We run contract welding shops and repair our own machines. Skilled welders are hard to find, so we want a floor-mounted six-axis arc welding robot arm that welds steel frames and tanks with a MIG torch. We expect to install 200 a year.

The arm has to bring wire, shielding gas and welding current to the torch in any posture without snagging on the work. It must be able to point the torch downwards at the limit of its reach. Our welders teach it by leading the torch by hand. It runs two shifts a day among spatter, grinding dust and stray welding current.

Our cabinets supply 220 V three-phase servo power and 24 V for brakes and auxiliaries. The floor cables must unplug at the arm. Our own fitters must be able to change any motor or connector with the arm still bolted down, and a spell without power must not cost us the axis positions.

| Need | Target or limit |
|---|---|
| Payload at the tool flange, torch included | 6 kg |
| Reach, vertical axis to tool flange | at least 1,700 mm |
| Turn about the vertical axis | at least 280° |
| Speed, three main axes | at least 150°/s |
| Speed, three wrist axes | at least 250°/s |
| Repeatability | ±0.1 mm |
| Mass with torch and wire feed | at most 230 kg |
| Welding | 300 A, 1.2 mm wire |
| Shock at the flange (payload at 3 g) | 180 N |
| Hand leaning on the teaching grip, along its axis | 200 N |
| Floor fixing | four M16 on a 300 mm square |
| Tool face | ISO 9409-1-40-4-M6 |

**Design reasoning**

**What two metres of arm weigh**

Reach and payload settle most of this machine. I number the axes J1 to J6 from the floor up. The torch must point down at the limit of reach, so it is the wrist centre that has to get beyond 1,700 mm. I put the shoulder 150 mm ahead of J1 and 480 mm up, with a 580 mm lower arm and a 1,040 mm forearm running 130 mm above J3. That puts the wrist centre at 150 + 580 + √(1,040² + 130²) = 1,778 mm. The flange is 150 mm further on, at 1,927 mm with the wrist straight.

Two equal links of about 810 mm would fold more neatly. They would also carry the elbow, which I estimate at 30 kg, 230 mm further out and add 68 N m at J2. I keep the lower arm short.

For the load case I hang the full 6 kg on top of the torch and its bracket, which is harsher than the brief. With estimated link masses, J2 holds 28 kg at 0.25 m, 30 at 0.62, 13 at 1.22, 3 at 1.63, 3.3 at 1.9 and 6 at 1.78. That is 63 kg m, or 620 N m. J3 holds about 240 N m.

The J3 motor could sit at the shoulder and drive through a parallel rod. That takes 8.9 kg off the elbow and saves 51 N m, but a parallelogram locks at dead centre within the 193° of travel I want. The J2 reducer is rated at 784 N m and can spare the torque, so the motor sits on its joint.

A kilogram at the wrist costs 16 N m at J2; one in the lower arm costs about 2.5. So the castings from the elbow outwards are A356 aluminium, and the base, turret and lower arm are ductile iron, which is stiffer. The lower arm is a box about 114 × 74 mm with 7 mm walls. At 620 N m it sees about 9 MPa, so stiffness and a castable wall govern it. The forearm tube is 82 mm outside and 74 mm inside. Near its root it carries about 165 N m, or 9 MPa with its four ribs ignored.

**Six drives, three kinds of motor**

J1 to J3 share one 2.4 kW, 7.7 N m servo, so one spare covers three axes.

- **J1** carries no weight, only inertia: about 90 kg m² at full reach. Its 490 N m brings that to 175°/s in 0.56 s. A motor on the axis would block the cables, so it stands behind the shoulder and drives a hollow cycloidal reducer through 22 and 68 teeth, 100.6:1 in all. The reducer's bearings must hold about 740 N m of overhang from the arm alone.
- **J2** has a 129:1 cycloidal reducer, and the motor gives 7.7 × 129 × 0.8 = 795 N m. The arm hangs on one side, on the reducer's own bearings. A fork would need a second bearing and a wider turret.
- **J3** has 81:1 and 412 N m.
- **J4** needs about 18 N m with the wrist bent square. A 200 W servo beside the elbow drives a 2:1 belt and a hollow 27:1 reducer: 0.64 × 54 × 0.8 = 27.6 N m. The belt leaves the bore free for the leads.
- **J5** needs the same 18 N m and has a strain-wave unit rated at 31.
- **J6** would need 5.7 N m if all 6 kg hung at the torch's 97 mm offset; its unit gives 10.

The J5 and J6 motors could sit at the elbow and drive through nested shafts. Having them in the wrist costs about 18 N m at J2, and avoids a metre of shafting with bevel gears and their backlash.

**Wire, current and leads**

The wire drive rides on the elbow. On the floor, its conduit would cross J1, J2 and J3; from the elbow it is about a metre long. A laminate mount on the flange, a laminate jacket in the torch clamp and the wire drive's insulating base keep welding current out of the bearings. The teaching knob sits beside the torch, on the same clamp.

The 31 mm harness lies in a loose turn in the base and rises through a 35 mm pipe on J1. With 970 mm free, ±165° twists it by 170° a metre. At J2 the hose is clipped to a cradle that swivels, so the lengths on both sides share the bend. J4 twists its leads by 180° in 800 mm, or 225° a metre, so they are torsion cable rated at 360. Up the arm, power and encoder connectors never share a shell; the base connector holds both, in separate modules.

**When J1 overruns**

A runaway at full speed and reach carries ½ × 90 × 3.05² = 420 J, far beyond a small urethane buffer. I let a 20 mm pin of 42CrMo4 bend. At 750 MPa its plastic moment is (20³ − 6.8³)/6 × 750 = 960 N m, so it absorbs the energy in about 25°, if a trial shows that it bends so far without cracking. The shoulders of the base stop end 16 mm below the turret lug to give the pin room. Afterwards pin and buffer are changed and the reducers inspected.

**Making and opening it**

At 200 a year, patterns and core boxes are worth having but die-casting dies are not. The large hollow pieces are sand cast, which asks for draft, core openings and machined seats. Sheet covers and most plates are laser cut, and the feeder hood is punched and bent. Pinion and gear are hobbed and hardened, the J4 motor's bracket and the torch clamp are milled from 6061, and the tool flange is turned from stainless. Servos, reducers, belts, torch, wire drive and knob are bought.

The turret goes on the base with its reducer, then the J1 and J2 drives, the lower arm and the elbow. The forearm and wrist are built on the bench and go on as one unit with twelve M6 screws. The looms are drawn in after that, and the torch and feeder come last. Each motor comes out with the base still bolted down. The connector plate draws out by 150 mm. The battery board takes two cells to keep the encoder counts; with a diode to each, one can be changed while the other holds. Cells, holders and diodes are not in the model yet.

**Against the brief**

The model that follows does not yet have the conduit guide, feeder lines and teaching switches called for below. All hold up its release.

- **Payload:** met. J2 runs at 79% of its rating, J3 at about 60%. Reducer life at two shifts a day has yet to be worked out.
- **Reach:** met, 1,927 mm to the flange. With the torch pointing down, its tip hangs about 570 mm below the wrist centre and 260 mm further out, so 1,700 mm holds only for work up to about 900 mm above the floor. Higher work at that distance needs the arm on a pedestal.
- **Turn:** met, 330°.
- **Main-axis speed:** met, 175°/s or more. At 150°/s and full reach J2 has 2,400 × 0.8 / 2.62 = 733 N m against 620. At 175°/s it has 630, which leaves almost nothing for continuous acceleration.
- **Wrist speed:** met, 330, 300 and 300°/s.
- **Repeatability:** to be tested. No joint has an encoder on its output.
- **Mass:** met by estimate. I started from 185 kg; the pieces add up to about 205 kg, without the conduit guide and feeder lines.
- **Welding:** 300 A lies within the torch's 350 A rating, but its heating over two shifts is to be tested. Drive rolls and contact tip are ordered for 1.2 mm wire.
- **Supply to the torch in any posture:** not met yet. The torch conduit hangs beside the forearm, so it can catch on the work and may stop J4 and J6 short of their full turn. The lines that bring wire, gas and current to the feeder are not designed yet. A sliding guide must hold the conduit close to the forearm, with its slack found by trial. With the torch fitted, the controller's soft limits keep J6 to half a turn each way, which serves any posture; a full one would wind the conduit round the wrist. The feeder's lines need a way past J1 to J3 that keeps clear of the work.
- **Shock:** met with the torch counted in the 6 kg. At 3 g J5 then sees about 45 N m against a peak of 70. With 6 kg on top of the torch it would see about 55.
- **Hand load:** met at J4, J5 and J6, with little to spare at J5. 200 N at 103 mm gives J6 21 N m, twice its rated 10, and the torch's own weight can add about 3 N m, which makes 24 against a peak of 36. Along the grip's axis the push acts up to 212 mm from J5 and gives 18 + 200 × 0.212 = 60 N m against a peak of 70 (65 if pushed across the grip). J4, at up to 236 mm, gets 65 against 80. Both strain-wave units are 100:1 for this. In the same sizes, 80:1 at J5 would reach its peak of 56 at about 180 N, and 50:1 at J6 would peak at 23. The torch arm sees only about 20 MPa. The laminate mount is to be tested.
- **Teaching by hand:** not met yet. The knob needs an enabling switch and an emergency stop beside it, as ISO 10218-1 asks.
- **Floor and tool faces:** met, with four 18 mm holes on a 300 mm square. The tool flange is 60 mm across to carry the J6 zeroing hole, and a tool that centres on the rim would not fit that. Its front 6 mm are turned down to the 50 mm of ISO 9409-1.
- **Cabinet supply:** met. Motors take 220 V, brakes and wire drive 24 V, and their floor cable unplugs at the base.
- **Repairs in place:** met for connectors and for the J1 and wrist motors, once the torch hangs at rest. The J2 and J3 motors hold the arm up with their brakes, so it falls when one is unscrewed. Before either comes out, the forearm and the top of the lower arm must hang in two slings from a hoist, which hold both joints wherever the arm has stopped. A sling on the forearm alone would not: with the forearm level and the lower arm more than about 30° back, the weight lies behind J2. A plate under the J2 motor and another over the J3 motor say so. Threading a new loom round the base loop is to be tried.
- **Dust, and time without power:** to be tested. Covers go on with a bead of sealant, but the feeder hood has open louvres, which need a filter. Spatter on the hoses and the insulation against stray current are to be tested too. How long the two cells last with six encoders must be worked out from their standby current.

Some weak spots stay open. The elbow conduit, 34 mm across, bends to R 50 with the forearm fully raised, so its life needs testing, and its loop widening if that falls short. The forearm's 4 mm wall leaves little for core shift; its bore must shrink if the foundry cannot hold that. At peak motor torque the J4 belt pulls 119 N against 80 N of total preload, so its slack side goes loose. The preload must rise above 60 N a strand, and tooth jump must be tested. With the torch fitted, the soft limits hold J5 to ±115°. The torch mount covers the J6 zeroing hole, so zeroing that axis means removing the torch bracket.

design.py (build123d, millimetres) builds the pieces and their assembly, and ends with product, the parts list, where each made piece names the folder of its shop programs. Its other words: bodies: what moves as one, the first standing still; joins: how the copies of a body hold; joints: a tree, each at 0 in the pose drawn; couples: gears, screws, belts and cables; cables: drawn only; order: each copy with the way it comes from, and how far; show: about six seconds of the product at work; stands: false if it is held, hung or bolted down; mounted: what a wall, door or bench holds; slack: loose by nature, but captive; yearly: how many are made in a year; spec: the ratings, loads, sizes and flows of such a product; drives: what moves each axis; tools: tool points with their payload. Part 1 of 5:

FILE: design.py
"""Six-axis arc welding robot, 6 kg, long forearm. It faces -y; its left side is +x."""

import math
from functools import cache
from typing import NamedTuple

from build123d import *


X, Y, Z = Vector(1, 0, 0), Vector(0, 1, 0), Vector(0, 0, 1)
CUT = Mode.SUBTRACT

# ---- Axes
SHOULDER_Y, SHOULDER_Z = -150, 480
ARM_LENGTH, FOREARM_RISE, FOREARM_LENGTH, WRIST_LENGTH = 580, 130, 1040, 150
POSE = dict(J1=0, J2=-3, J3=2.5, J4=-18.5, J5=62, J6=30)  # from upright arm, level forearm and straight wrist
TRAVEL = dict(J1=(-165, 165), J2=(-98, 157), J3=(-110, 83), J4=(-180, 180), J5=(-130, 130), J6=(-360, 360))
# J1 to J3 meet their buffers 2 to 3 degrees past each end. Soft limits lie within: a cell's own on J2, for the floor, and the controller's 115 on J5 and 180 on J6 with the torch on

# ---- Fits and fasteners
PLAY = 0.04  # off the diameter of a spigot
PRESS, SHAFT_PRESS = 0.02, 0.012  # interference in a housing, and on a shaft (k5)
SLIDE = 0.01  # on a bore that a ring or a dowel slides in (H7)
DOWEL_SLOT = 0.6  # between the centres of the slot of a dowel that only sets a turn
FLOAT = 0.3  # end play behind the outer ring of a bearing that only steadies
LEAD_IN = 0.5
PITCH = {3: 0.5, 4: 0.7, 5: 0.8, 6: 1, 8: 1.25, 10: 1.5, 12: 1.5, 16: 2}  # M12 is the fine thread of the glands
TAP_DRILL = {3: 2.5, 4: 3.3, 5: 4.2, 6: 5, 8: 6.8, 10: 8.5, 12: 10.5, 16: 14}
CLEARANCE = {3: 3.4, 4: 4.5, 5: 5.5, 6: 6.6, 8: 9, 10: 11, 12: 13.5, 16: 18}
HEAD_D = {3: 5.5, 4: 7, 5: 8.5, 6: 10, 8: 13, 10: 16, 12: 18, 16: 24}
COUNTERBORE = {3: 6.5, 4: 8, 5: 10, 6: 11, 8: 14, 10: 18}
HEX_KEY = {3: 2.5, 4: 3, 5: 4, 6: 5, 8: 6, 10: 8, 12: 10, 16: 14}
DRILL_POINT = 140
CORD, GROOVE_DEPTH, GROOVE_WIDTH = 2, 1.6, 2.7  # O-rings
FINE_CORD = 1  # on the shallow pilots of J6
PORT_RING, PORT_ROOM, GREASE_WAY = 9, 14, 6.6  # where grease passes between a casting and a reducer's output
MARK_PIN = 6  # an axis is at zero when this pin passes both of its holes
STUD_BUFFER, BUFFER_STUD = (25, 15), (8, 10)  # diameter and height; thread and length
CLIP_THICK, CLIP_WIDE = 2, 12
TWIN = (1, -1)  # the sides of a twin clip: power, and signal
THIN, MEDIUM, THICK, PLATE, HEAVY = 1.52, 2.28, 3.04, 4.76, 6.35  # sheet gauges


class Servo(NamedTuple):
    frame: float
    flange: float
    length: float  # without the encoder cap
    cap_d: float
    cap: float
    pilot: float
    pilot_high: float
    bolt_circle: float
    screw: int
    shaft: float
    shaft_length: float
    shoulder: float
    key: float


class Cycloid(NamedTuple):
    """A cycloidal reducer. Heights count from the seat of its flange toward its output face, but the pilot's the other way."""
    flange_d: float
    flange: float
    pilot_d: float
    pilot: float
    nose_d: float
    nose: float
    output_d: float
    output: float
    bore: float
    case_circle: float
    case_count: int
    case_screw: int
    output_circle: float
    output_angles: tuple
    output_screw: int
    ratio: float


def spaced(count, first=0.0):
    return tuple(first + 360 * k / count for k in range(count))


BIG_SERVO = Servo(130, 12, 147, 88, 41, 110, 5, 145, 8, 22, 55, 6, 6)
MID_SERVO = Servo(60, 7, 88, 54, 20, 50, 3, 70, 5, 11, 30, 4, 4)
SMALL_SERVO = Servo(40, 5, 88, 38, 20, 30, 2.5, 46, 4, 8, 25, 3, 3)
PLUGS = dict(Power=(67, 34, 82, 136), Brake=(120, 20, 69, 98), Encoder=(170, 30, 62, 99))  # behind the flange, diameter, mouth and elbow from the axis
PLUG_CLOCK = 30
RIB_GROOVES, END_SHIELD, CAP_SCREWS = (19, 27, 35), 12, 94  # of a large servo: from the middle of each side; its plain rear end; the circle of its cap's screws
WRIST_PLUGS = dict(Power=(18, -19, 1), Encoder=(14, -17, -1))  # M12 and M8, so that neither fits the other's socket: diameter, drop and side
SOCKET_OFFSET = {MID_SERVO: Y * 13, SMALL_SERVO: X * 9.5}  # on the end of the encoder
TRIPLES = tuple(quarter + step for quarter in spaced(4, 45) for step in (-22.5, 0, 22.5))
RV1 = Cycloid(222, 22, 182, 25, 186, 23, 160, 55, 42, 204, 8, 10, 130, spaced(8, 22.5), 10, 32.54)  # RV-50C class
RV2 = Cycloid(189, 18, 160, 34, 156, 8, 130, 33, 0, 174, 12, 8, 104, spaced(12, 15), 10, 129)  # RV-80N class
RV3 = Cycloid(159, 14, 136, 37, 134, 8, 118, 28, 0, 147, 16, 6, 68, spaced(9), 10, 81)  # RV-42N class
RV4 = Cycloid(146, 14, 122, 28, 122, 10, 114, 31, 32, 134, 8, 5, 102, TRIPLES, 6, 27)  # RV-10C class
BEND_RATIO, TWIST_RATIO = 100, 100  # strain-wave units
JOINT_GAP = 1.5

# ---- Base
FOOT_HALF, FOOT_WAIST, FOOT_HIGH, FOOT_BOLTS, FOOT_JACKS = 174, 162, 28, 150, 124  # four 18 mm holes on a 300 mm square
BASE_R, BASE_HIGH, BASE_WALL = 157, 165, 10
DECK_LOW, DECK_HIGH, DRAIN_CIRCLE = 96, 116, 220
BOX_HALF, BOX_LOW, BOX_HIGH, BOX_REAR, BOX_WALL, BOX_ROOF = 89, 36, 134, 236, 13, 8
BOX_SPLIT, BOX_SEAM, BOX_BAR = 85.5, 0.5, (9, 10)  # the connector plate and the battery hatch meet on a cast bar
SOCKET_Z, SOCKET_SCREWS, SOCKET_WINDOW, SOCKET_DEPTH = 61, (130, 32), (108, 35), 18  # size 24 B heavy-duty connector
BOARD_Z, BOARD_SIZE, BOARD_CORNER, BOARD_THICK = 108, (140, 32), 2, 1.6
BOARD_SCREWS, BOARD_SPACER, BOARD_PLUG = (130, 22), 12, (34, -11)
CELL_AT, CELL_PEGS = (3.5, 6), [(2.75, 6), (49.23, -6)]  # Keystone 2460 holders
HARNESS_D, BRANCH_D = 31, (23, 18)  # the whole harness; its power and signal branches
SHELF_X, SHELF_Y, SHELF_Z, SHELF_SCREW_Z, SHELF_CORNER = (55, 72), (178, 202), (47.5, 66), 60.5, 5  # the harness bracket on the back of the connector plate
LOOP_R, LOOP_Z = 114, 23  # the harness's twist loop lies on the base cover
BASE_COVER_D, BASE_COVER_Z, BASE_COVER_CIRCLE, BASE_COVER_BOSS = 290, 7, 276, (16, 13)
PIPE_D, PIPE_BORE, PIPE_FLANGE, PIPE_CIRCLE, PIPE_TOP = 40, 35, (69, 6), 56, 238
PIPE_BUSH = (37, 5, 3)  # seat, length, lip
STOP_HALF, STOP_FRONT, STOP_REAR, STOP_SHOULDER = 15, 148, 198, 151  # waist stop
MARK_RIB_HALF, STOP_TOP, WAIST_MARK_R = 7, 162, 190  # the rib on it that carries the zeroing hole
WAIST_BUFFER, WAIST_STUD, WAIST_BUFFER_AT = (15, 15), (4, 10), (176, 143.5)  # diameter and height; thread and length
WAIST_DRAIN_Z, BASE_EARTH_SPOT = 104, (-48, 48)

# ---- Turret
RING_R, RING_LOW, RING_HIGH = 166, 167, 235
DRUM_R, DRUM_WALL, DRUM_RIGHT, DRUM_LEFT = 113, 7, -108, 153
CONE_R, CONE_SLOPE, TURRET_WALL = 166, 0.43, 8
PEDESTAL_REAR, PEDESTAL_LEFT = -45, 105
SKIRT_TOP, SKIRT_LOW, SKIRT_REAR = (-231, 412), (-183, 276), -135
WINDOW_X, WINDOW_HIGH = (-29, 58), 267
SHOULDER_SEAT, SHOULDER_MOTOR = -80, 43
LUG_X, LUG_Y, LUG_TOP, LUG_WIDE = (-80, 138), -34, 578, 28
GREASE_AT = (-38, -252, 413)
SADDLE_END, SADDLE_FRONT, SADDLE_TOP = -174, -136, 362
SADDLE = [(-124, 222, 6), (SADDLE_FRONT, 250, 10), (SADDLE_FRONT, 320, 5), (-112, 328, 6), (-90, 268, 30), (10, 268, 30), (42, SADDLE_TOP, 6), (100, SADDLE_TOP, 8), (110, 250, 20), (100, 222, 6)]
SADDLE_SCREWS = [(-120, 238), (-123, 312), (54, 349), (94, 238)]
BUFFER, BUFFER_EAR, BUFFER_PLATE, BUFFER_SCREWS, BUFFER_X = (46, 32, 14), 14, 3, 18, -147  # the screws sit in an ear of its steel plate, clear of the arm
SADDLE_RIB = (-120, -70)
HOSE_D, HOSE_HOLE, HOSE_PLAY = 34, (-20, 292), 2
TURRET_CLIP_Z, HOSE_CLAMP_X = 253, -83
SHOULDER_MARK_R, VENT_LEVEL = 121, 0.26  # a vent lies this much of its reducer's diameter above the axis, which leaves it three quarters full
# The waist stop meets only the lower end of its pin. A slow overrun of J1 ends in the buffer; a fast one bends the pin over the stop's shoulder, and both are changed
STOP_PIN_R, STOP_PIN_D, STOP_PIN_OUT, STOP_BOSS = 180, 20, 28, (32, 34)
STOP_PIN_IN, STOP_PIN_PRESS = 30, 0.035  # H7/r6
RING_NOTCH, RING_NOTCH_X = (8, 8), 41
GEAR_MODULE, GEAR_TEETH, PINION_TEETH, BACKLASH = 2, 68, 22, 0.1
WAIST_MOTOR_Y, WAIST_MOTOR_Z = GEAR_MODULE * (GEAR_TEETH + PINION_TEETH) / 2, 250
GEAR_LOW, GEAR_FACE, GEAR_BORE, GEAR_SPIGOT, GEAR_CIRCLE = 196, 16, 44, 84, 70
PINION_FACE, PINION_HUB = 18, 38
WAIST_BEARING, WAIST_BEARING_Z, WAIST_SEAL = (50, 65, 7), 217, (40, 52, 7)

# ---- Lower arm, about J2. Rows: height, outer face, inner face, half width
ARM_FACE, ARM_TOP_FACE, ARM_STEP = DRUM_RIGHT - JOINT_GAP, -67, 480
ARM_ROWS = [(-80, -154, -128, 80), (0, -184, -134, 80), (60, -205, -138, 73), (110, -215, -138, 66), (240, -212, -138, 57), (360, -210, -138, 54),
            (420, -203, -132, 54), (ARM_STEP, -171, -108, 56), (530, -142, -90, 59), (ARM_LENGTH, -116, -78, 62), (642, -98, -74, 62)]
ARM_EDGE, ARM_WALL, ARM_DRAFT = 9, 7, 1.2
HUB_POCKET, HUB_WEB = 128, -131
TOP_POCKET, TOP_WEB = 92, -84
ELBOW_HUB_R, ELBOW_NECK_R = 84, 77
HUB_TOOLING, TOP_TOOLING = [(102, 0), (0, -102)], [(75, ARM_LENGTH), (0, ARM_LENGTH + 75)]  # holes for the fixture's bolts
CLIP_X, CLIP_SCREW_Y, CLIP_HALF, CLIP_SEAT = -186, 30, 38, 50  # the hose's clip stands on the axis
CRADLE_THICK, SWIVEL_POSE, SWIVEL_LAG = 20, 20, 0.45
PIVOT, PIVOT_HEAD, PIVOT_THREAD, PIVOT_PLAY = (8, 20), (13, 5.5), (6, 11), 0.1  # shoulder screw ISO 7379: diameters and lengths
ARM_EARTH_SPOT, SHOULDER_INLET_SPOT = (0, 33), (-17, -29)
HOLDER_AT, HOLDER_SIZE, HOLDER_LEAN = (-168, 0, 408), (42, 16), 18  # it holds the conduit's lower end inside the arm
ARM_EARTH_SPOT = (0, 24)
UP_BUFFER_AT, UP_NOTCH = (-80, 48, 493), (-96, 509)  # J3's upward stop, in the back of the step

# ---- Elbow, about J3
ELBOW_FACE, ELBOW_SEAT, ELBOW_MOTOR = ARM_TOP_FACE + JOINT_GAP, -42, 55
BARREL_R, BARREL_WALL, BARREL_FRONT, BARREL_REAR, ROLL_SEAT = 78, 8, -211, 112, -185
MOTOR_BOX_Y, MOTOR_BOX_HALF, MOTOR_BOX_X, MOTOR_BOX_WALL = (-138, 81), 47.5, (81, 151), 5
FRAME_HIGH, FRAME_INSET, WINDOW_HALF = 10, 4, 33
PORT_CENTRE, PORT_TILT, PORT_SIZE, PORT_SCREWS = (-105, 0, 134), 20, (100, 88), (86, 72)
CONDUIT_D, BLOCK_SIZE, BLOCK_SCREWS, BLOCK_AT = 34, (62, 52, 16), (50, 38), (0, 8)
BLOCK_SEAM, BLOCK_RIB = 0.4, (31, 4, 5.5)  # the rib of its two halves lies in a corrugation of the conduit: bore, from and to
USER_FLANGE, USER_SCREWS, USER_HOLE = (28, 3), 21, 16
PAD_TOP, PAD_Y, PAD_SCREWS = 217, (-125, 0), 28
PAD_THICK, LEAD_CLAMP_SINK = 24, 8
LEAD_CLAMP_SIZE, LEAD_CLAMP_FOOT = (20, 14, 14), 22  # it holds the forearm's leads under the rear pad: outside, bore and length
ELBOW_STOP, STOP_BUSH, STOP_BOSS_END = (-77, 68), (32, 16.2, 22), -18  # the bush stands 4 proud of its screw's head
STRIKER, STRIKER_X = [(45, 86), (70, 96, 2), (66, 125), (40, 125)], (-87, -55)  # meets the upward stop
MARK_R, ELBOW_MARK_R, ELBOW_MARK_THICK = 86, 94, 15  # zeroing holes of J4 and J3
ROLL_MOTOR_X, ROLL_MOTOR_Y, BRACKET_THICK, BRACKET_LUG, BRACKET_EAR, BRACKET_PITCH = 109, -93, 16, 37.5, 8, 8
BOX_REBATE = 23.5  # clears the bracket's ears and screws

# ---- Belts, HTD 5M, 9 wide
BELT_PITCH, BELT_WIDE, BELT_BACK, PITCH_LINE = 5, 9, 1.7, 0.57
SMALL_TEETH, ROLL_TEETH, TOOTH_GAP, TOOTH_DEPTH = 20, 40, 3.2, 2.1
PULLEY_LENGTH, PULLEY_FLANGE, PULLEY_RIM = 13, 2, 36
PULLEY_HUB, PULLEY_AT = 20, 17.5  # from the motor's flange to the rim
ROLL_SLIDE = (-3.5, 1)  # the roll motor slides in to take its belt, and the tension screw draws it out to 40 N a strand
NUT_PLATE_SIZE, NUT_PLATE_BORE, KEY_NOTCH = 58.5, 40, 8  # a long key reaches the motor's inner screws through two notches in the frame
SLEEVE_D, SLEEVE_CIRCLE, ROLL_RIM = 52, 42, 69
ROLL_PIPE_D, ROLL_PIPE_BORE, ROLL_PIPE_LENGTH, ROLL_PIPE_FLANGE, ROLL_PIPE_CIRCLE = 30, 26, 116, (50, 4), 41

# ---- Forearm, about J4 above J3
FOREARM_FACE, FOREARM_FLANGE = BARREL_FRONT - JOINT_GAP, -247
TUBE_R, TUBE_BORE, RIB_R, RIB_FLARE = 41, 74, 47, 57
TUBE_SPIGOT, TUBE_SCREWS, TUBE_PASSAGE, TUBE_DOWEL = 46, (36, 50), 36, (33, 0)

# ---- Wrist carrier and covers, about J5
CARRIER_REAR, CARRIER_SEAT, CARRIER_HALF, FORK_HALF, THROAT = 262, 240, 58, 38, 88
CHEEK_R, HEAD_R, HEAD_Y, NOSE = 53, 52, 203, -63
COVER_FLANGE, COVER_HIGH, COVER_WALL, COVER_INSET = 6, 35, 5, 7
COVER_SCREWS, SCALLOP_R = [(-48, 0), (38, 46), (38, -46), (160, 46), (160, -46)], 45
BEND_MARK, BEND_MARK_PIN = (-57.5, 0), 5  # zeroing hole through the noses of cover and carrier into the wrist body
NAME_PLATE, NAME_PLATE_Y = (106, 58, 0.61), 97
WARNING_PLATE = (70, 36, 0.61)  # hang the arm in its slings before this motor comes out
CHEEK_BORE, CHEEK_CIRCLE, CHEEK_FLANGE = 64, 72, 80
CHEEK_POCKET, CHEEK_WEB = (45, 119, -41, 41), 44
BEND_MOTOR_Y, BEND_PLATE_THICK = 195, HEAVY
LEAD_COUPLING_D, CABLE_CLIP_AT = (14, 10), (138, 0)  # power and encoder
BEND_PLATE_SCREWS = [(154, 26), (154, -26), (234, 0)]
SIDE_BEARING, SIDE_BEARING_X = (25, 37, 7), -47  # 6805-2RS

# ---- Wrist, about J5
WRIST_HALF_X, WRIST_HALF_Z, WRIST_REAR, WRIST_FRONT, PLATE_FRONT = 36, 47, 80, -71, -96
WRIST_SCREWS = [(x, z) for x in (-31, 31) for z in (-40, -28, 28, 40)]
WRIST_DOWELS, WRIST_JACKS = [(-31.5, 14), (31.5, -14)], [(-31.5, -14), (31.5, 14)]
WRIST_TAPS = [(62, 25), (-39, -32)]  # M4, in both sides
BEND_OUTPUT, BEND_CIRCLE = 50, 36
TRUNNION_PILOT, TRUNNION_FLANGE, TRUNNION_CIRCLE, TRUNNION_BORE = 46, 62, 54, 20
GRIP_LENGTH, GRIP_HOLES = 10, 3.5  # where the cable bush holds J6's leads
TWIST_D, TWIST_LENGTH, TWIST_PILOT, TWIST_CIRCLE, TWIST_OUTPUT = 62, 29, 44, 55, 48
FLANGE_D, FLANGE_LENGTH, FLANGE_RECESS, FLANGE_CIRCLE = 60, 24, 2, 38
CLEAT_AT, CLEAT_SIZE = (-92, 4), (13, 24, 10)
TWIST_MARK, TWIST_MARK_PIN = (27, 0), 3  # zeroing hole through the flange into the reducer's case
ISO_CIRCLE, ISO_RECESS, ISO_PIN, ISO_RIM = 40, 25, 6, (50, 6)  # ISO 9409-1-40-4-M6; the rim's diameter and height

# ---- Torch. Its own y runs up the cable, from the top of the sleeve
TORCH_AT, TORCH_TILT = (0, 16, 97), 8.5
MOUNT_D, MOUNT_THICK, MOUNT_SCREWS, TORCH_ARM_THICK = 57, 14, 19, 12.7
CLAMP_Y, CLAMP_LENGTH, CLAMP_HALF, CLAMP_DEPTH, CLAMP_BORE, CLAMP_GAP, CLAMP_SCREWS = -139, 58, 30, 28, 36, 1, (23.5, 13)
MOUNT_DOWELS, CLAMP_DOWELS, KEY_PROUD, JACKET_BORE = 10, 23, 2.5, 26
NECK_START, NECK_RADIUS, NECK_BEND, NECK_D, NECK_RUN = -305, 90, 24, 20, 48
KNOB_AT, KNOB_D, KNOB_HIGH, KNOB_SCREWS = (-78, -6), 78, 53, 22
TORCH_CONDUIT_D = 38

# ---- Wire feeder, about J3
FEEDER_X, FEEDER_Y, FEEDER_Z, FEEDER_CHAMFER = (33, 153), (-170, 45), (255, 380), 24
STAND_X, STAND_Y = (-40, 100, 150), (-141, 16)
CASE_SCREWS = [(x, y) for x in (60, 128) for y in (-158, 33)]
OUTLET_X, OUTLET_Z, NIPPLE_AT = 5, 326, (88, 320)
LOUVRE, LOUVRE_Y, LOUVRE_Z = (56, 11, 4), (-113, -12), (300, 315, 330)
TAB, HOOD_SCREWS_Z = 18, (270, 342)
DRIVE_MOTOR, DRIVE_MOTOR_D, DRIVE_SCREWS = (-85, 318), 62, (96, 84)
TAPPING_PILOT, TAPPING_CLEAR, WALL_HOLE = 2.7, 4, 12.5

# ---- Cables: screened, with thin-wall ETFE cores
LARGE_LEAD, SMALL_LEAD, SIGNAL_LEAD, EARTH_LEAD = 9, 5.5, 5, 3.5

# ---- Where the links stand
ARM = Pos(0, SHOULDER_Y, SHOULDER_Z) * Rot(POSE["J2"], 0, 0)
SWIVEL = ARM * Rot(SWIVEL_POSE, 0, 0)
ELBOW = ARM * Pos(0, 0, ARM_LENGTH) * Rot(POSE["J3"], 0, 0)
FOREARM = ELBOW * Pos(0, 0, FOREARM_RISE) * Rot(0, POSE["J4"], 0)
HEAD = FOREARM * Pos(0, -FOREARM_LENGTH, 0)
WRIST = HEAD * Rot(POSE["J5"], 0, 0)
TOOL = WRIST * Pos(0, -WRIST_LENGTH, 0) * Rot(0, POSE["J6"], 0)
TORCH_ON_TOOL = Pos(*TORCH_AT) * Rot(-TORCH_TILT, 0, 0)
TORCH = TOOL * TORCH_ON_TOOL


# ======== Sketches and features


def sin(degrees):
    return math.sin(math.radians(degrees))


def cos(degrees):
    return math.cos(math.radians(degrees))


def square_to(axis, at=0.0):
    """The sketch plane across an axis: (y, z) across X, (x, z) across Y, (x, y) across Z."""
    return Plane(axis * at, x_dir=Y if axis.X else X, z_dir=X if axis.X else -Y if axis.Y else Z)


def profile(plane, corners):
    """A polygon; a third number rounds that corner."""
    with BuildSketch(plane) as sketch:
        Polygon(*[corner[:2] for corner in corners], align=None)
        for corner in corners:
            if len(corner) > 2 and corner[2]:
                fillet(sketch.vertices().sort_by_distance(corner[:2])[0], corner[2])
    return sketch.sketch


def oblong(u0, u1, v0, v1, radius=0):
    return [(u0, v0, radius), (u1, v0, radius), (u1, v1, radius), (u0, v1, radius)]


def centred(wide, high, radius=0, at=(0, 0)):
    return oblong(at[0] - wide / 2, at[0] + wide / 2, at[1] - high / 2, at[1] + high / 2, radius)


def pad(axis, outline, start, end, mode=Mode.ADD):
    """Extrudes corners, or a sketch on the XY plane, along an axis."""
    plane = square_to(axis, start)
    extrude(profile(plane, outline) if isinstance(outline, list) else plane * outline, abs(end - start), dir=axis * math.copysign(1, end - start), mode=mode)


def taper(axis, first, start, last, end, mode=Mode.ADD):
    """A drafted block between two outlines."""
    loft([profile(square_to(axis, start), first), profile(square_to(axis, end), last)], ruled=True, mode=mode)


def turn(axis, corners, at=(0, 0, 0), mode=Mode.ADD):
    """Revolves (radius, height) corners about an axis through a point."""
    radial = Plane((0, 0, 0), z_dir=axis).x_dir
    revolve(profile(Plane(at, radial, radial.cross(axis)), corners), Axis(at, axis), mode=mode)


def rod(axis, d, start, end, at=(0, 0, 0), mode=Mode.ADD, bore=0.0):
    turn(axis, [(bore / 2, start), (d / 2, start), (d / 2, end), (bore / 2, end)], at, mode)


def spots(axis, at, pairs):
    """Points on the plane across an axis."""
    return [square_to(axis, at).from_local_coords(pair) for pair in pairs]


def circle_of(diameter, angles, at=(0, 0)):
    return [(at[0] + diameter / 2 * cos(angle), at[1] + diameter / 2 * sin(angle)) for angle in angles]


def corners_of(size, at=(0, 0)):
    return [corner[:2] for corner in centred(*size, at=at)]


def facing(point, way, across=None):
    """The place of a part whose own z points that way."""
    return Plane(point, x_dir=across, z_dir=way).location


class Holes(NamedTuple):
    """Like holes: their mouths, the way into the metal, and their size. kind: drill, flat, tap, ream, seat (bored, with a lead-in) or pocket."""
    kind: str
    mouths: list
    way: Vector
    d: float
    depth: float

    @property
    def drilled(self):
        """Diameter and depth that the drill leaves."""
        if self.kind == "tap":
            return TAP_DRILL[self.d], self.depth + 2 * PITCH[self.d]
        return (round(self.d - 0.2, 1), self.depth + 1) if self.kind == "ream" else (self.d, self.depth)

    @property
    def section(self):
        radius, (core, reach) = self.d / 2, self.drilled
        if self.kind == "seat":
            return [(0, 0), (radius + LEAD_IN, 0), (radius, LEAD_IN), (radius, self.depth), (0, self.depth)]
        if self.kind in ("flat", "pocket"):
            return [(0, -0.5), (radius, -0.5), (radius, self.depth), (0, self.depth)]
        step = [(radius, self.depth), (core / 2, self.depth)] if core < self.d else []
        return [(0, -0.5), (radius, -0.5), *step, (core / 2, reach), (0, reach + core / 2 / math.tan(math.radians(DRILL_POINT / 2)))]


class Slots(NamedTuple):
    """Like slots: their middles on the face they open to, the way into the metal, and their size."""
    mouths: list
    way: Vector
    apart: float
    wide: float
    depth: float


class DowelSlot(NamedTuple):
    """Its flanks slide over a dowel, and it points at the middle of the spigot that centres the piece."""
    mouth: Vector
    spigot: Vector
    way: Vector
    d: float
    depth: float

    @property
    def plane(self):
        return Plane(self.mouth, x_dir=self.spigot - self.mouth, z_dir=-self.way)


def tapped(mouths, way, size, depth):
    return Holes("tap", mouths, way, size, depth)


def through(mouths, way, size, wall):
    return Holes("drill", mouths, way, CLEARANCE[size], wall + 0.5)


def sunk(mouths, way, size, depth):
    return Holes("flat", mouths, way, COUNTERBORE[size], depth)


def seat(mouth, way, d, depth, kind="seat"):
    return Holes(kind, [Vector(mouth)], way, d, depth)


def tight(mouths, way, d, depth):
    """Reamed holes that hold their dowels."""
    return Holes("ream", mouths, way, d - PRESS, depth)


def sliding(mouths, way, d, depth):
    """Reamed holes that slide over a dowel or take a zeroing pin."""
    return Holes("ream", mouths, way, d + SLIDE, depth)


def port_room(mouth, way):
    """The room of the O-ring round a grease way."""
    return Holes("flat", [Vector(mouth)], way, PORT_ROOM, GROOVE_DEPTH)


def fine_ring_room(face, way, pilot):
    return seat(face, way, pilot + 2 * GROOVE_WIDTH * FINE_CORD / CORD, GROOVE_DEPTH * FINE_CORD / CORD, "pocket")


def clip_eye(d, size, side=1):
    """Where a clip holds its cable, which runs along x; the screw is at the origin."""
    return Vector(0, side * (d / 2 + CLIP_THICK + size + 1), d / 2 + CLIP_THICK + 0.2)


def machine(*families):
    """Cuts families of holes into the part being built."""
    for holes in families:
        with BuildPart() as cutter:
            turn(Z, holes.section)
        add([facing(mouth, holes.way) * cutter.part for mouth in holes.mouths], mode=CUT)


def machine_slot(slot):
    with BuildSketch(slot.plane) as outline:
        SlotCenterToCenter(DOWEL_SLOT, slot.d + SLIDE)
    extrude(outline.sketch, slot.depth, dir=slot.way, mode=CUT)


def servo_seat(face, way, depth):
    """The room of a large servo's O-ring, which its flange squeezes, and the seat of its pilot."""
    return seat(face, way, BIG_SERVO.pilot + 2 * GROOVE_WIDTH, GROOVE_DEPTH, "pocket"), seat(Vector(face) + way * GROOVE_DEPTH, way, BIG_SERVO.pilot, depth - GROOVE_DEPTH)


def moved(points, way, distance):
    return [point + way * distance for point in points]


def threads_of(*families):
    return [{"male": False, "d": holes.d, "pitch": PITCH[holes.d], "from": tuple(mouth), "to": tuple(mouth + holes.way * holes.depth)}
            for holes in families if holes.kind == "tap" for mouth in holes.mouths]


def between(rows, at):
    """The row at a height, on smooth curves that pass through the given rows and never overshoot them."""
    rates = [[(v - u) / (b[0] - a[0]) for u, v in zip(a, b)] for a, b in zip(rows, rows[1:])]
    slopes = [rates[0], *([2 * p * q / (p + q) if p * q > 0 else 0 for p, q in zip(a, b)] for a, b in zip(rates, rates[1:])), rates[-1]]
    k = max(0, min(len(rows) - 2, sum(row[0] <= at for row in rows) - 1))
    step = rows[k + 1][0] - rows[k][0]
    t = (at - rows[k][0]) / step
    return [(1 + 2 * t) * (1 - t) ** 2 * a + t * (1 - t) ** 2 * step * p + t * t * (3 - 2 * t) * b + t * t * (t - 1) * step * q
            for a, b, p, q in zip(rows[k], rows[k + 1], slopes[k], slopes[k + 1])]


def gear_gaps(teeth):
    """What lies round involute teeth of 20 degrees, with a gap on +x."""
    pitch_r = GEAR_MODULE * teeth / 2
    base_r, tip_r, root_r = pitch_r * cos(20), pitch_r + GEAR_MODULE, pitch_r - 1.25 * GEAR_MODULE
    involute = lambda r: math.degrees(math.tan(math.acos(base_r / r)) - math.acos(base_r / r))
    half = lambda r: 90 / teeth - math.degrees(BACKLASH / 2 / pitch_r) + involute(pitch_r) - involute(max(r, base_r))
    radii = [root_r + (tip_r - root_r) * k / 5 for k in range(6)]
    polar = lambda r, angle: (r * cos(angle), r * sin(angle))
    with BuildSketch() as sketch:
        Circle(tip_r + 1)
        with BuildLine():
            for middle in spaced(teeth, 180 / teeth):
                Spline(*[polar(r, middle - half(r)) for r in radii])
                ThreePointArc(*[polar(tip_r, middle + side * half(tip_r)) for side in (-1, 0, 1)])
                Spline(*[polar(r, middle + half(r)) for r in radii[::-1]])
                ThreePointArc(*[polar(root_r, middle + angle) for angle in (half(root_r), 180 / teeth, 360 / teeth - half(root_r))])
        make_face(mode=CUT)
    return sketch.sketch


def two_wheels(first, second, apart):
    """The outline round two circles: radii, and the second's distance along +x."""
    lean = math.degrees(math.asin((first - second) / apart))
    near, far = (first * sin(lean), first * cos(lean)), (apart + second * sin(lean), second * cos(lean))
    with BuildSketch() as sketch:
        with BuildLine():
            ThreePointArc(near, (-first, 0), (near[0], -near[1]))
            Line((near[0], -near[1]), (far[0], -far[1]))
            ThreePointArc((far[0], -far[1]), (apart + second, 0), far)
            Line(far, near)
        make_face()
    return sketch.sketch


def stepped(start, rows, inside=False):
    """A turned outline from (diameter, up to) rows, with a lead-in on each outer corner."""
    corners, out = [], -1 if inside else 1
    for k, (d, end) in enumerate(rows):
        radius, before, after = d / 2, rows[k - 1][0] if k else None, rows[k + 1][0] if k + 1 < len(rows) else None
        corners += [(radius - out * LEAD_IN, start), (radius, start + LEAD_IN)] if before is None or (d - before) * out > 0 else [(radius, start)]
        corners += [(radius, end - LEAD_IN), (radius - out * LEAD_IN, end)] if after is None or (d - after) * out > 0 else [(radius, end)]
        start = end
    return corners


class Turned(NamedTuple):
    """A piece about Z: where it starts, and the (diameter, up to) rows of its outside and its bore."""
    start: float
    outside: list
    inside: list

    @property
    def section(self):
        return stepped(self.start, self.outside) + stepped(self.start, self.inside, True)[::-1]


def folded(line, thickness):
    """The section of a sheet that lies to the left of a line and is bent with one thickness of radius."""
    ways = [(Vector(b) - Vector(a)).normalized() for a, b in zip(line, line[1:])]
    near, far = [], []
    for point, before, after in zip(line, [ways[0], *ways], [*ways, ways[-1]]):
        inner = Vector(point) + Z.cross(before + after) * (thickness / (1 + before.dot(after)))
        left = before.cross(after).Z
        radii = (0, 0) if abs(left) < 1e-6 else (2 * thickness, thickness) if left > 0 else (thickness, 2 * thickness)
        near.append((*point, radii[0]))
        far.append((inner.X, inner.Y, radii[1]))
    return near + far[::-1]


def pierce(axis, pairs, d, start, end):
    """Plain holes through a sheet."""
    with BuildSketch() as holes:
        with Locations(*pairs):
            Circle(d / 2)
    pad(axis, holes.sketch, start, end, CUT)


def key_top(servo):
    return servo.shaft / 2 + 0.4 * servo.key


def keyway(servo, start, end):
    pad(Z, oblong(0, key_top(servo) + 0.3, -servo.key / 2, servo.key / 2), start, end, CUT)


def on(frame, point):
    return (frame * Pos(*point)).position


def along(frame, way):
    return on(frame, way) - frame.position


# ======== Base

CARRIER_LOW = RING_LOW - RV1.output
FOOT_HOLES = spots(Z, FOOT_HIGH, corners_of((2 * FOOT_BOLTS, 2 * FOOT_BOLTS)))
JACK_HOLES = spots(Z, FOOT_HIGH, corners_of((2 * FOOT_JACKS, 2 * FOOT_BOLTS)))
WAIST_OUTPUT_SCREWS = spots(Z, DECK_LOW, circle_of(RV1.output_circle, RV1.output_angles))
PIPE_SCREWS = spots(Z, DECK_LOW, circle_of(PIPE_CIRCLE, spaced(3, 30)))
BASE_COVER_SPOTS = circle_of(BASE_COVER_CIRCLE, spaced(4))
PANEL_Z, HATCH_Z = (BOX_LOW, BOX_SPLIT - BOX_SEAM / 2), (BOX_SPLIT + BOX_SEAM / 2, BOX_HIGH)
CONNECTOR_PLATE_SPOTS, HATCH_SPOTS = ([(side * (BOX_HALF - inset), z) for side in (-1, 1) for z in (low + 10, high - 10)] for (low, high), inset in ((PANEL_Z, 7.5), (HATCH_Z, 9)))
WAIST_PORT = Vector(RV1.output_circle / 2, 0, CARRIER_LOW)  # the old grease leaves under the reducer
WAIST_DRAIN = Vector(BASE_R - 1.5, 0, WAIST_DRAIN_Z)
BASE_EARTH_SCREW = Vector(*BASE_EARTH_SPOT, DECK_LOW)
BASE_HOLES = [
    seat((0, 0, DECK_HIGH), -Z, RV1.output_d, DECK_HIGH - CARRIER_LOW),
    seat((0, 0, DECK_LOW), Z, RV1.bore, CARRIER_LOW - DECK_LOW + 1),
    through(WAIST_OUTPUT_SCREWS, Z, RV1.output_screw, CARRIER_LOW - DECK_LOW),
    tapped(PIPE_SCREWS, Z, 5, 12),
    tapped(spots(Z, BASE_COVER_Z, BASE_COVER_SPOTS), Z, 4, 8),
    through(moved(FOOT_HOLES, -Z, FOOT_HIGH), Z, 16, FOOT_HIGH),
    tapped(JACK_HOLES, -Z, 10, FOOT_HIGH + 6),
    tapped(spots(Y, BOX_REAR, CONNECTOR_PLATE_SPOTS + HATCH_SPOTS), -Y, 5, 11),
    Holes("flat", FOOT_HOLES, -Z, 32, 2),
    Holes("drill", spots(Z, DECK_HIGH, circle_of(DRAIN_CIRCLE, spaced(4, 45))), -Z, 6.6, DECK_HIGH - DECK_LOW + 1),
    tapped([BASE_EARTH_SCREW], Z, 4, 8),
    sliding([Vector(0, WAIST_MARK_R, STOP_TOP)], -Z, MARK_PIN, 8),
    port_room(WAIST_PORT, -Z),
    Holes("drill", [WAIST_PORT], -Z, GREASE_WAY, CARRIER_LOW - WAIST_DRAIN_Z),
    tapped([WAIST_DRAIN], -X, 10, 12), Holes("drill", [WAIST_DRAIN], -X, TAP_DRILL[10], WAIST_DRAIN.X - WAIST_PORT.X + 4),
    *[tapped(spots(X, side * STOP_HALF, [WAIST_BUFFER_AT]), X * -side, WAIST_STUD[0], WAIST_STUD[1] + 1) for side in (1, -1)],
]


def foot_outline(inset=0.0):
    half, waist = FOOT_HALF - inset, FOOT_WAIST - inset
    quarter = [(half, -half, 22 - inset), (half, -FOOT_JACKS + 8, 40), (waist, -40, 150), (waist, 40, 150), (half, FOOT_JACKS - 8, 40)]
    return [(x * cos(a) - y * sin(a), x * sin(a) + y * cos(a), r) for a in spaced(4) for x, y, r in quarter]


def box_outline(low=BOX_LOW, high=BOX_HIGH, inset=0.0):
    """The connector box from behind, between two heights; it narrows upward."""
    wide, narrow = (BOX_HALF - inset - 2 * (z - BOX_LOW) / (BOX_HIGH - BOX_LOW) for z in (low, high))
    return [(-wide, low, 8), (wide, low, 8), (narrow, high, 8), (-narrow, high, 8)]


@cache
def base_skin():
    with BuildPart() as skin:
        taper(Z, foot_outline(), 0, foot_outline(0.6), FOOT_HIGH)
        turn(Z, [(0, 20), (BASE_R + 3.5, 20), (BASE_R + 3.5, FOOT_HIGH), (BASE_R, FOOT_HIGH, 3), (BASE_R - 2.5, BASE_HIGH), (0, BASE_HIGH)])
        pad(Y, box_outline(), 100, BOX_REAR)
        fillet(skin.edges(Select.NEW), 3)
        pad(Z, oblong(-STOP_HALF, STOP_HALF, STOP_FRONT, STOP_REAR, 3), BOX_HIGH - 4, STOP_SHOULDER)  # waist stop
        pad(Z, oblong(-MARK_RIB_HALF, MARK_RIB_HALF, STOP_FRONT, STOP_REAR, 3), STOP_SHOULDER, STOP_TOP)  # zero mark
    return skin.part


@cache
def base_room():
    inner = BASE_R - BASE_WALL
    with BuildPart() as room:
        turn(Z, [(0, -5), (inner, -5), (inner - 2, DECK_LOW, 6), (0, DECK_LOW)])
        turn(Z, [(0, DECK_HIGH), (inner - 3.5, DECK_HIGH, 6), (inner - 2, BASE_HIGH + 5), (0, BASE_HIGH + 5)])
        pad(Y, box_outline(BOX_LOW + BOX_ROOF, BOX_HIGH - BOX_ROOF, BOX_WALL), BASE_R + 1, BOX_REAR + 5)
        pad(Y, oblong(-66, 66, BOX_LOW + BOX_ROOF, DECK_LOW - 8, 8), 110, BASE_R + 5)
        pad(Y, centred(2 * BOX_HALF, BOX_BAR[0], at=(0, BOX_SPLIT)), BOX_REAR - BOX_BAR[1], BOX_REAR + 6, CUT)
        wide, high = BASE_COVER_BOSS
        with BuildSketch(Plane.XY.offset(BASE_COVER_Z)):
            with PolarLocations((BASE_COVER_CIRCLE + wide) / 2, len(BASE_COVER_SPOTS)):
                SlotCenterToCenter(wide, wide)
        extrude(amount=high, mode=CUT)
    return room.part


def make_base():
    with BuildPart() as part:
        add(base_skin())
        add(base_room(), mode=CUT)
        machine(*BASE_HOLES)
    return part.part


# ======== Turret

J2_AXIS = (0, SHOULDER_Y, SHOULDER_Z)
J2_SPOT = J2_AXIS[1:]
WAIST_CASE_SCREWS = spots(Z, RING_LOW, circle_of(RV1.case_circle, spaced(RV1.case_count, 22.5)))
WAIST_MOTOR_SCREWS = spots(Z, WAIST_MOTOR_Z, circle_of(BIG_SERVO.bolt_circle, spaced(4, 45), (0, WAIST_MOTOR_Y)))
SHOULDER_CASE_SCREWS = spots(X, SHOULDER_SEAT, circle_of(RV2.case_circle, spaced(RV2.case_count, 15), J2_SPOT))
SHOULDER_MOTOR_SCREWS = spots(X, SHOULDER_MOTOR, circle_of(BIG_SERVO.bolt_circle, spaced(4, 45), J2_SPOT))
FRONT_BUFFER, REAR_BUFFER = facing((BUFFER_X, SADDLE_FRONT, 290), -Y, X), facing((BUFFER_X, 74, SADDLE_TOP), Z, X)
BUFFER_SPOTS = [(side * BUFFER_SCREWS / 2, -(BUFFER[1] + BUFFER_EAR) / 2) for side in (-1, 1)]
SHOULDER_DRAIN, SHOULDER_VENT = Vector(GREASE_AT), Vector(-20, SHOULDER_Y + DRUM_R + 2, SHOULDER_Z + round(VENT_LEVEL * RV2.pilot_d))
WAIST_GREASE = spots(Z, RING_HIGH, [(60, -20), (-55, -20)])  # inlet and vent
STOP_PIN = Vector(0, -STOP_PIN_R, RING_LOW)
TURRET_CLIP_SCREW = Vector(-clip_eye(HARNESS_D, 5).Z, -clip_eye(HARNESS_D, 5).Y, TURRET_CLIP_Z)
HOSE_CLAMP_SCREW = Vector(HOSE_CLAMP_X, HOSE_HOLE[0] - clip_eye(HOSE_D, 5).Z, HOSE_HOLE[1] + clip_eye(HOSE_D, 5).Y)
SEAL_LOW = WAIST_BEARING_Z + WAIST_BEARING[2] + 1
GEAR_ROOM_LOW = RING_LOW + RV1.pilot + 1
TURRET_HOLES = [
    seat((0, 0, RING_LOW), Z, RV1.pilot_d, GEAR_ROOM_LOW - RING_LOW),
    seat((0, 0, GEAR_ROOM_LOW), Z, 150, WAIST_BEARING_Z - GEAR_ROOM_LOW, "pocket"),
    seat((0, 0, WAIST_BEARING_Z), Z, WAIST_BEARING[1] + SLIDE, WAIST_BEARING[2] + FLOAT),
    seat((0, 0, SEAL_LOW - 1), Z, WAIST_BEARING[1] - 5, 1, "pocket"),
    seat((0, 0, SEAL_LOW), Z, WAIST_SEAL[1], WAIST_SEAL[2]),
    seat((0, 0, RING_HIGH - 3), Z, PIPE_D + 2, 4, "pocket"),
    tapped(WAIST_CASE_SCREWS, Z, RV1.case_screw, 22),
    *servo_seat((0, WAIST_MOTOR_Y, WAIST_MOTOR_Z), -Z, 7),
    seat((0, WAIST_MOTOR_Y, WAIST_MOTOR_Z - 7), -Z, 54, WAIST_MOTOR_Z - 6 - GEAR_ROOM_LOW, "pocket"),
    tapped(WAIST_MOTOR_SCREWS, -Z, BIG_SERVO.screw, 16),
    seat((DRUM_RIGHT, *J2_SPOT), X, RV2.flange_d + 4, SHOULDER_SEAT - DRUM_RIGHT, "pocket"),
    seat((SHOULDER_SEAT, *J2_SPOT), X, RV2.pilot_d, 30),
    tapped(SHOULDER_CASE_SCREWS, X, RV2.case_screw, 20),
    *servo_seat((SHOULDER_MOTOR, *J2_SPOT), -X, 24),
    tapped(SHOULDER_MOTOR_SCREWS, -X, BIG_SERVO.screw, 15.5),
    tapped(spots(Z, LUG_TOP, [(x, LUG_Y) for x in LUG_X]), -Z, 10, 18),
    tapped(spots(X, SADDLE_END, SADDLE_SCREWS), X, 5, 11),
    seat(STOP_PIN, Z, STOP_PIN_D, STOP_PIN_IN),
    sliding([Vector(0, WAIST_MARK_R, RING_LOW)], Z, MARK_PIN, 17),
    sliding([Vector(DRUM_RIGHT, SHOULDER_Y, SHOULDER_Z + SHOULDER_MARK_R)], X, MARK_PIN, 33),
    tapped([TURRET_CLIP_SCREW], -X, 5, 11),
    tapped([HOSE_CLAMP_SCREW], -Y, 5, 16),
    *[tapped([on(place, spot) for spot in BUFFER_SPOTS], along(place, -Z), 5, 11) for place in (FRONT_BUFFER, REAR_BUFFER)],
    tapped([SHOULDER_DRAIN], Y, 10, 12), Holes("drill", [SHOULDER_DRAIN], Y, TAP_DRILL[10], 32),
    tapped([SHOULDER_VENT], -Y, 10, 12), Holes("drill", [SHOULDER_VENT], -Y, TAP_DRILL[10], 26),
    tapped(WAIST_GREASE, -Z, 10, 12), Holes("drill", WAIST_GREASE, -Z, TAP_DRILL[10], 19),
]


@cache
def pedestal(inset=0.0):
    """The cone under the drum, with the skirt that shields the motor's plugs; with an inset, the room in them."""
    top = SHOULDER_Z - 45
    lean = (SKIRT_LOW[0] - SKIRT_TOP[0]) / (SKIRT_TOP[1] - SKIRT_LOW[1])
    with BuildPart() as body:
        low = RING_HIGH if inset else RING_HIGH - 12
        turn(Z, [(0, low), *[(CONE_R - inset * 1.1 + CONE_SLOPE * (z - RING_HIGH - 2), z) for z in (low, top)], (0, top)])
        pad(Z, oblong(DRUM_RIGHT + 2 + inset, PEDESTAL_LEFT - inset, -300, PEDESTAL_REAR - inset, 6), 200, top + 5, Mode.INTERSECT)
        floor, front = SKIRT_LOW[1] + inset, SKIRT_LOW[0] + inset * (1 - lean)
        rear = PEDESTAL_REAR - inset - 2 if inset else SKIRT_REAR
        pad(X, [(front, floor, 4), (rear, floor, 4), (rear, top), (front - lean * (top - floor), top)], 0, DRUM_LEFT + inset)
    return body.part

@cache
def turret_skin():
    with BuildPart() as skin:
        turn(X, [(0, DRUM_RIGHT), (DRUM_R, DRUM_RIGHT), (DRUM_R, DRUM_LEFT), (0, DRUM_LEFT)], J2_AXIS)
        add(pedestal())
        fillet([edge for edge in skin.edges(Select.NEW) if edge.center().Y < SHOULDER_Y - 40 and DRUM_RIGHT + 5 < edge.center().X < DRUM_LEFT - 5], 10)
        turn(Z, [(0, RING_LOW), (RING_R, RING_LOW), (RING_R - 1, RING_HIGH - 12, 12), (RING_R - 12, RING_HIGH, 8), (0, RING_HIGH)])
        taper(Z, centred(132, 132, 18, (0, WAIST_MOTOR_Y)), RING_HIGH - 22, centred(130, 130, 17, (0, WAIST_MOTOR_Y)), WAIST_MOTOR_Z)  # motor tower
        pad(X, [(-100, 226), (96, 226), (96, SADDLE_TOP - 4, 10), (PEDESTAL_REAR - 10, 432), (-100, 432)], DRUM_RIGHT, DRUM_RIGHT + 11)  # side web
        pad(X, SADDLE, DRUM_RIGHT + 6, SADDLE_END)
        pad(X, [(-122, 226), (SADDLE_FRONT - BUFFER[2], 252, 2), (SADDLE_FRONT - BUFFER[2], 305, 3), (-122, 312)], *SADDLE_RIB)  # ties the saddle to the cone
        pad(Z, oblong(-36, TURRET_CLIP_SCREW.X, PEDESTAL_REAR - 4, TURRET_CLIP_SCREW.Y + 7, 2), RING_HIGH - 2, TURRET_CLIP_Z + 8)  # post of the harness clip
        pad(Y, oblong(DRUM_RIGHT + 6, HOSE_CLAMP_X + 9, HOSE_HOLE[1], HOSE_CLAMP_SCREW.Z + 9, 4), PEDESTAL_REAR - 4, HOSE_CLAMP_SCREW.Y)  # seat of the hose clamp
        for x in LUG_X:  # lifting lugs
            pad(X, [(-90, 500), (LUG_Y - 10, 490), (LUG_Y + 14, 520, 10), (LUG_Y + 13, LUG_TOP, 3), (-90, LUG_TOP, 3)], x - LUG_WIDE / 2, x + LUG_WIDE / 2)
        taper(Z, oblong(DRUM_RIGHT, -75, SHOULDER_Y - 13, SHOULDER_Y + 13, 3), 586, oblong(DRUM_RIGHT, -77, SHOULDER_Y - 11, SHOULDER_Y + 11, 3), 609)  # zero mark
        turn(Y, [(0, 0), (10, 0, 2), (12, 26), (0, 26)], SHOULDER_DRAIN)
        turn(-Y, [(0, 0), (10, 0, 2), (12, 20), (0, 20)], SHOULDER_VENT)
        taper(Z, oblong(-34, 34, -STOP_PIN_R - 5, -150, 6), RING_LOW, oblong(-30, 30, -STOP_PIN_R + 8, -150, 6), RING_LOW + 34)  # waist stop
        turn(Z, [(0, 0), (STOP_BOSS[0] / 2, 0), (STOP_BOSS[0] / 2, STOP_BOSS[1] + 1, 7), (0, STOP_BOSS[1] + 1)], STOP_PIN)
        taper(Z, oblong(-14, 14, 150, STOP_REAR + 1, 6), RING_LOW, oblong(-12, 12, 150, STOP_REAR, 6), RING_LOW + 16)  # zero mark
    return skin.part


@cache
def turret_rooms():
    """The hollows of the pedestal, of the drum and under the ring."""
    bore = DRUM_R - DRUM_WALL
    with BuildPart() as under_drum:
        add(pedestal(TURRET_WALL))
        rod(X, 2 * DRUM_R, DRUM_RIGHT, SHOULDER_MOTOR, J2_AXIS, CUT)
        pad(X, oblong(-95, 0, 384, 500), SHOULDER_MOTOR - 5, DRUM_LEFT + 20, CUT)
        turn(X, [(0, SHOULDER_MOTOR), (bore - 1, SHOULDER_MOTOR, 5), (bore, DRUM_LEFT + TURRET_WALL), (0, DRUM_LEFT + TURRET_WALL)], J2_AXIS)
        pad(Y, [(WINDOW_X[0], RING_HIGH + 2, 4), (WINDOW_X[1], RING_HIGH + 2, 4), (WINDOW_X[1], WINDOW_HIGH, 9), (WINDOW_X[0], WINDOW_HIGH, 9)], -200, -130)
        pad(Y, oblong(-60, 60, 262, 350, 20), PEDESTAL_REAR - 15, PEDESTAL_REAR + 5)  # for the motor's cable
    with BuildPart() as grease:
        turn(X, [(0, SHOULDER_SEAT + 28), (bore - 2, SHOULDER_SEAT + 28, 6), (bore - 2, SHOULDER_MOTOR - 22, 6), (0, SHOULDER_MOTOR - 22)], J2_AXIS)
    with BuildPart() as under_ring:
        turn(Z, [(117, RING_LOW - 5), (RING_R - 9, RING_LOW - 5), (RING_R - 13, RING_HIGH - 11, 8), (119, RING_HIGH - 11, 6)])
        rod(Z, 76, RING_LOW - 10, RING_HIGH, (0, WAIST_MOTOR_Y, 0), CUT)
        for side in (-1, 1):  # notches in the rim, beside the stop
            pad(Y, centred(RING_NOTCH[0], 2 * RING_NOTCH[1], 2, (side * RING_NOTCH_X, RING_LOW)), -RING_R - 2, 24 - RING_R)
    with BuildPart() as saddle:
        pad(X, [(-105, 239, 7), (80, 239, 7), (98, 266, 10), (90, 336, 8), (46, 336, 8), (20, 259, 30), (-105, 259, 7)], SADDLE_END - 5, DRUM_RIGHT - 2)
        rod(X, HOSE_D + 10, DRUM_RIGHT - 5, DRUM_RIGHT + 16, (0, *HOSE_HOLE))
    return under_drum.part, grease.part, under_ring.part, saddle.part


def make_turret():
    with BuildPart() as part:
        add(turret_skin())
        for room in turret_rooms():
            add(room, mode=CUT)
        machine(*TURRET_HOLES)
    return part.part


# ======== Lower arm

J3_AXIS = (0, 0, ARM_LENGTH)
SHOULDER_OUTPUT, ELBOW_OUTPUT = SHOULDER_SEAT - RV2.output, ELBOW_SEAT - RV3.output
SHOULDER_OUTPUT_SCREWS = spots(X, HUB_WEB, circle_of(RV2.output_circle, RV2.output_angles))
ELBOW_OUTPUT_SCREWS = spots(X, TOP_WEB, circle_of(RV3.output_circle, RV3.output_angles, J3_AXIS[1:]))
PIVOT_SEAT = Vector(HUB_WEB, 0, 0)
HOLDER_SCREW = Vector(HOLDER_AT) + Y * between(ARM_ROWS, HOLDER_AT[2])[3]
ARM_EARTH_SCREW = Vector(HUB_WEB, *ARM_EARTH_SPOT)
SHOULDER_INLET, ELBOW_INLET = Vector(HUB_WEB, *SHOULDER_INLET_SPOT), Vector(TOP_WEB, 0, ARM_LENGTH)  # new grease goes in here and through the reducer
SHOULDER_PORT, ELBOW_PORT = Vector(SHOULDER_OUTPUT, *SHOULDER_INLET_SPOT), Vector(ELBOW_OUTPUT, 0, ARM_LENGTH)
ARM_HOLES = [
    seat((ARM_FACE, 0, 0), -X, RV2.output_d, ARM_FACE - SHOULDER_OUTPUT),
    seat((ARM_TOP_FACE, 0, ARM_LENGTH), -X, RV3.output_d, ARM_TOP_FACE - ELBOW_OUTPUT),
    through(SHOULDER_OUTPUT_SCREWS, X, RV2.output_screw, SHOULDER_OUTPUT - HUB_WEB),
    through(ELBOW_OUTPUT_SCREWS, X, RV3.output_screw, ELBOW_OUTPUT - TOP_WEB),
    tapped([PIVOT_SEAT], X, PIVOT_THREAD[0], PIVOT_THREAD[1] + 1.5),
    tapped([ARM_EARTH_SCREW], X, 4, 8),
    tapped([SHOULDER_INLET], X, 8, 14.5), tapped([ELBOW_INLET], X, 8, 10.5),
    port_room(SHOULDER_PORT, -X), port_room(ELBOW_PORT, -X),
    sliding([Vector(ARM_FACE, 0, SHOULDER_MARK_R)], -X, MARK_PIN, 14), sliding([Vector(ARM_TOP_FACE, 0, ARM_LENGTH - ELBOW_MARK_R)], -X, MARK_PIN, 10),
    tapped([Vector(UP_BUFFER_AT)], -Y, BUFFER_STUD[0], BUFFER_STUD[1] + 1),
    through([HOLDER_SCREW], -Y, 6, ARM_WALL),
    through(spots(X, ARM_FACE, HUB_TOOLING), -X, 6, 18), through(spots(X, ARM_TOP_FACE, TOP_TOOLING), -X, 6, 18),
]


def arm_section(z, inset=0.0):
    """The box section at a height; its inner and outer faces fall away from the parting."""
    _, outer, inner, half = between(ARM_ROWS, z)
    beyond = max(-z, z - ARM_LENGTH, 0)
    half = math.sqrt(half ** 2 - beyond ** 2) - inset
    ahead, behind = between(ARM_ROWS, z + 1), between(ARM_ROWS, z - 1)
    outer += inset * math.hypot(1, (ahead[1] - behind[1]) / 2)
    inner -= inset * math.hypot(1, (ahead[2] - behind[2]) / 2)
    fall, edge = half * sin(ARM_DRAFT), min(ARM_EDGE - inset / 2, 0.45 * half)
    return profile(Plane.XY.offset(z), [(outer, 0), (outer + fall, -half, edge), (inner - fall, -half, edge), (inner, 0), (inner - fall, half, edge), (outer + fall, half, edge)])


@cache
def arm_skin():
    low, high = -ARM_ROWS[0][0], ARM_ROWS[-1][0] - ARM_LENGTH
    heights = [*(-low * sin(a) for a in (81, 66, 50, 33, 16)), *(ARM_LENGTH * k / 25 for k in range(26)), *(ARM_LENGTH + high * sin(a) for a in (20, 40, 60, 80))]
    half = between(ARM_ROWS, ARM_STEP)[3] + 0.6
    with BuildPart() as skin:
        loft([arm_section(z) for z in heights])
        turn(X, [(0, ARM_FACE), (DRUM_R, ARM_FACE), (DRUM_R, -121, 3), (90, -127, 16), (84, -143, 3), (0, -143)])
        turn(X, [(0, ARM_TOP_FACE), (ELBOW_HUB_R, ARM_TOP_FACE), (ELBOW_HUB_R, -78, 3), (66, -84, 8), (50, -94), (0, -94)], J3_AXIS)
        with BuildPart() as step:
            pad(X, [(-half, ARM_STEP, 3), (half, ARM_STEP, 3), (half + 6, ARM_LENGTH - 12), (-half - 6, ARM_LENGTH - 12)], ARM_TOP_FACE, -125)
            pad(Y, [(-60, ARM_STEP - 5), (-124, ARM_STEP - 5), (-88, ARM_LENGTH), (-60, ARM_LENGTH)], -80, 80, Mode.INTERSECT)
        pad(X, [(-13, DRUM_R - 35), (13, DRUM_R - 35), (10, DRUM_R + 17, 2), (-10, DRUM_R + 17, 2)], ARM_FACE, -145)  # zero mark
        pad(X, oblong(UP_BUFFER_AT[1], half + 15, ARM_STEP - 5, UP_NOTCH[1], 3), ARM_TOP_FACE + 5, UP_NOTCH[0], CUT)
    return skin.part
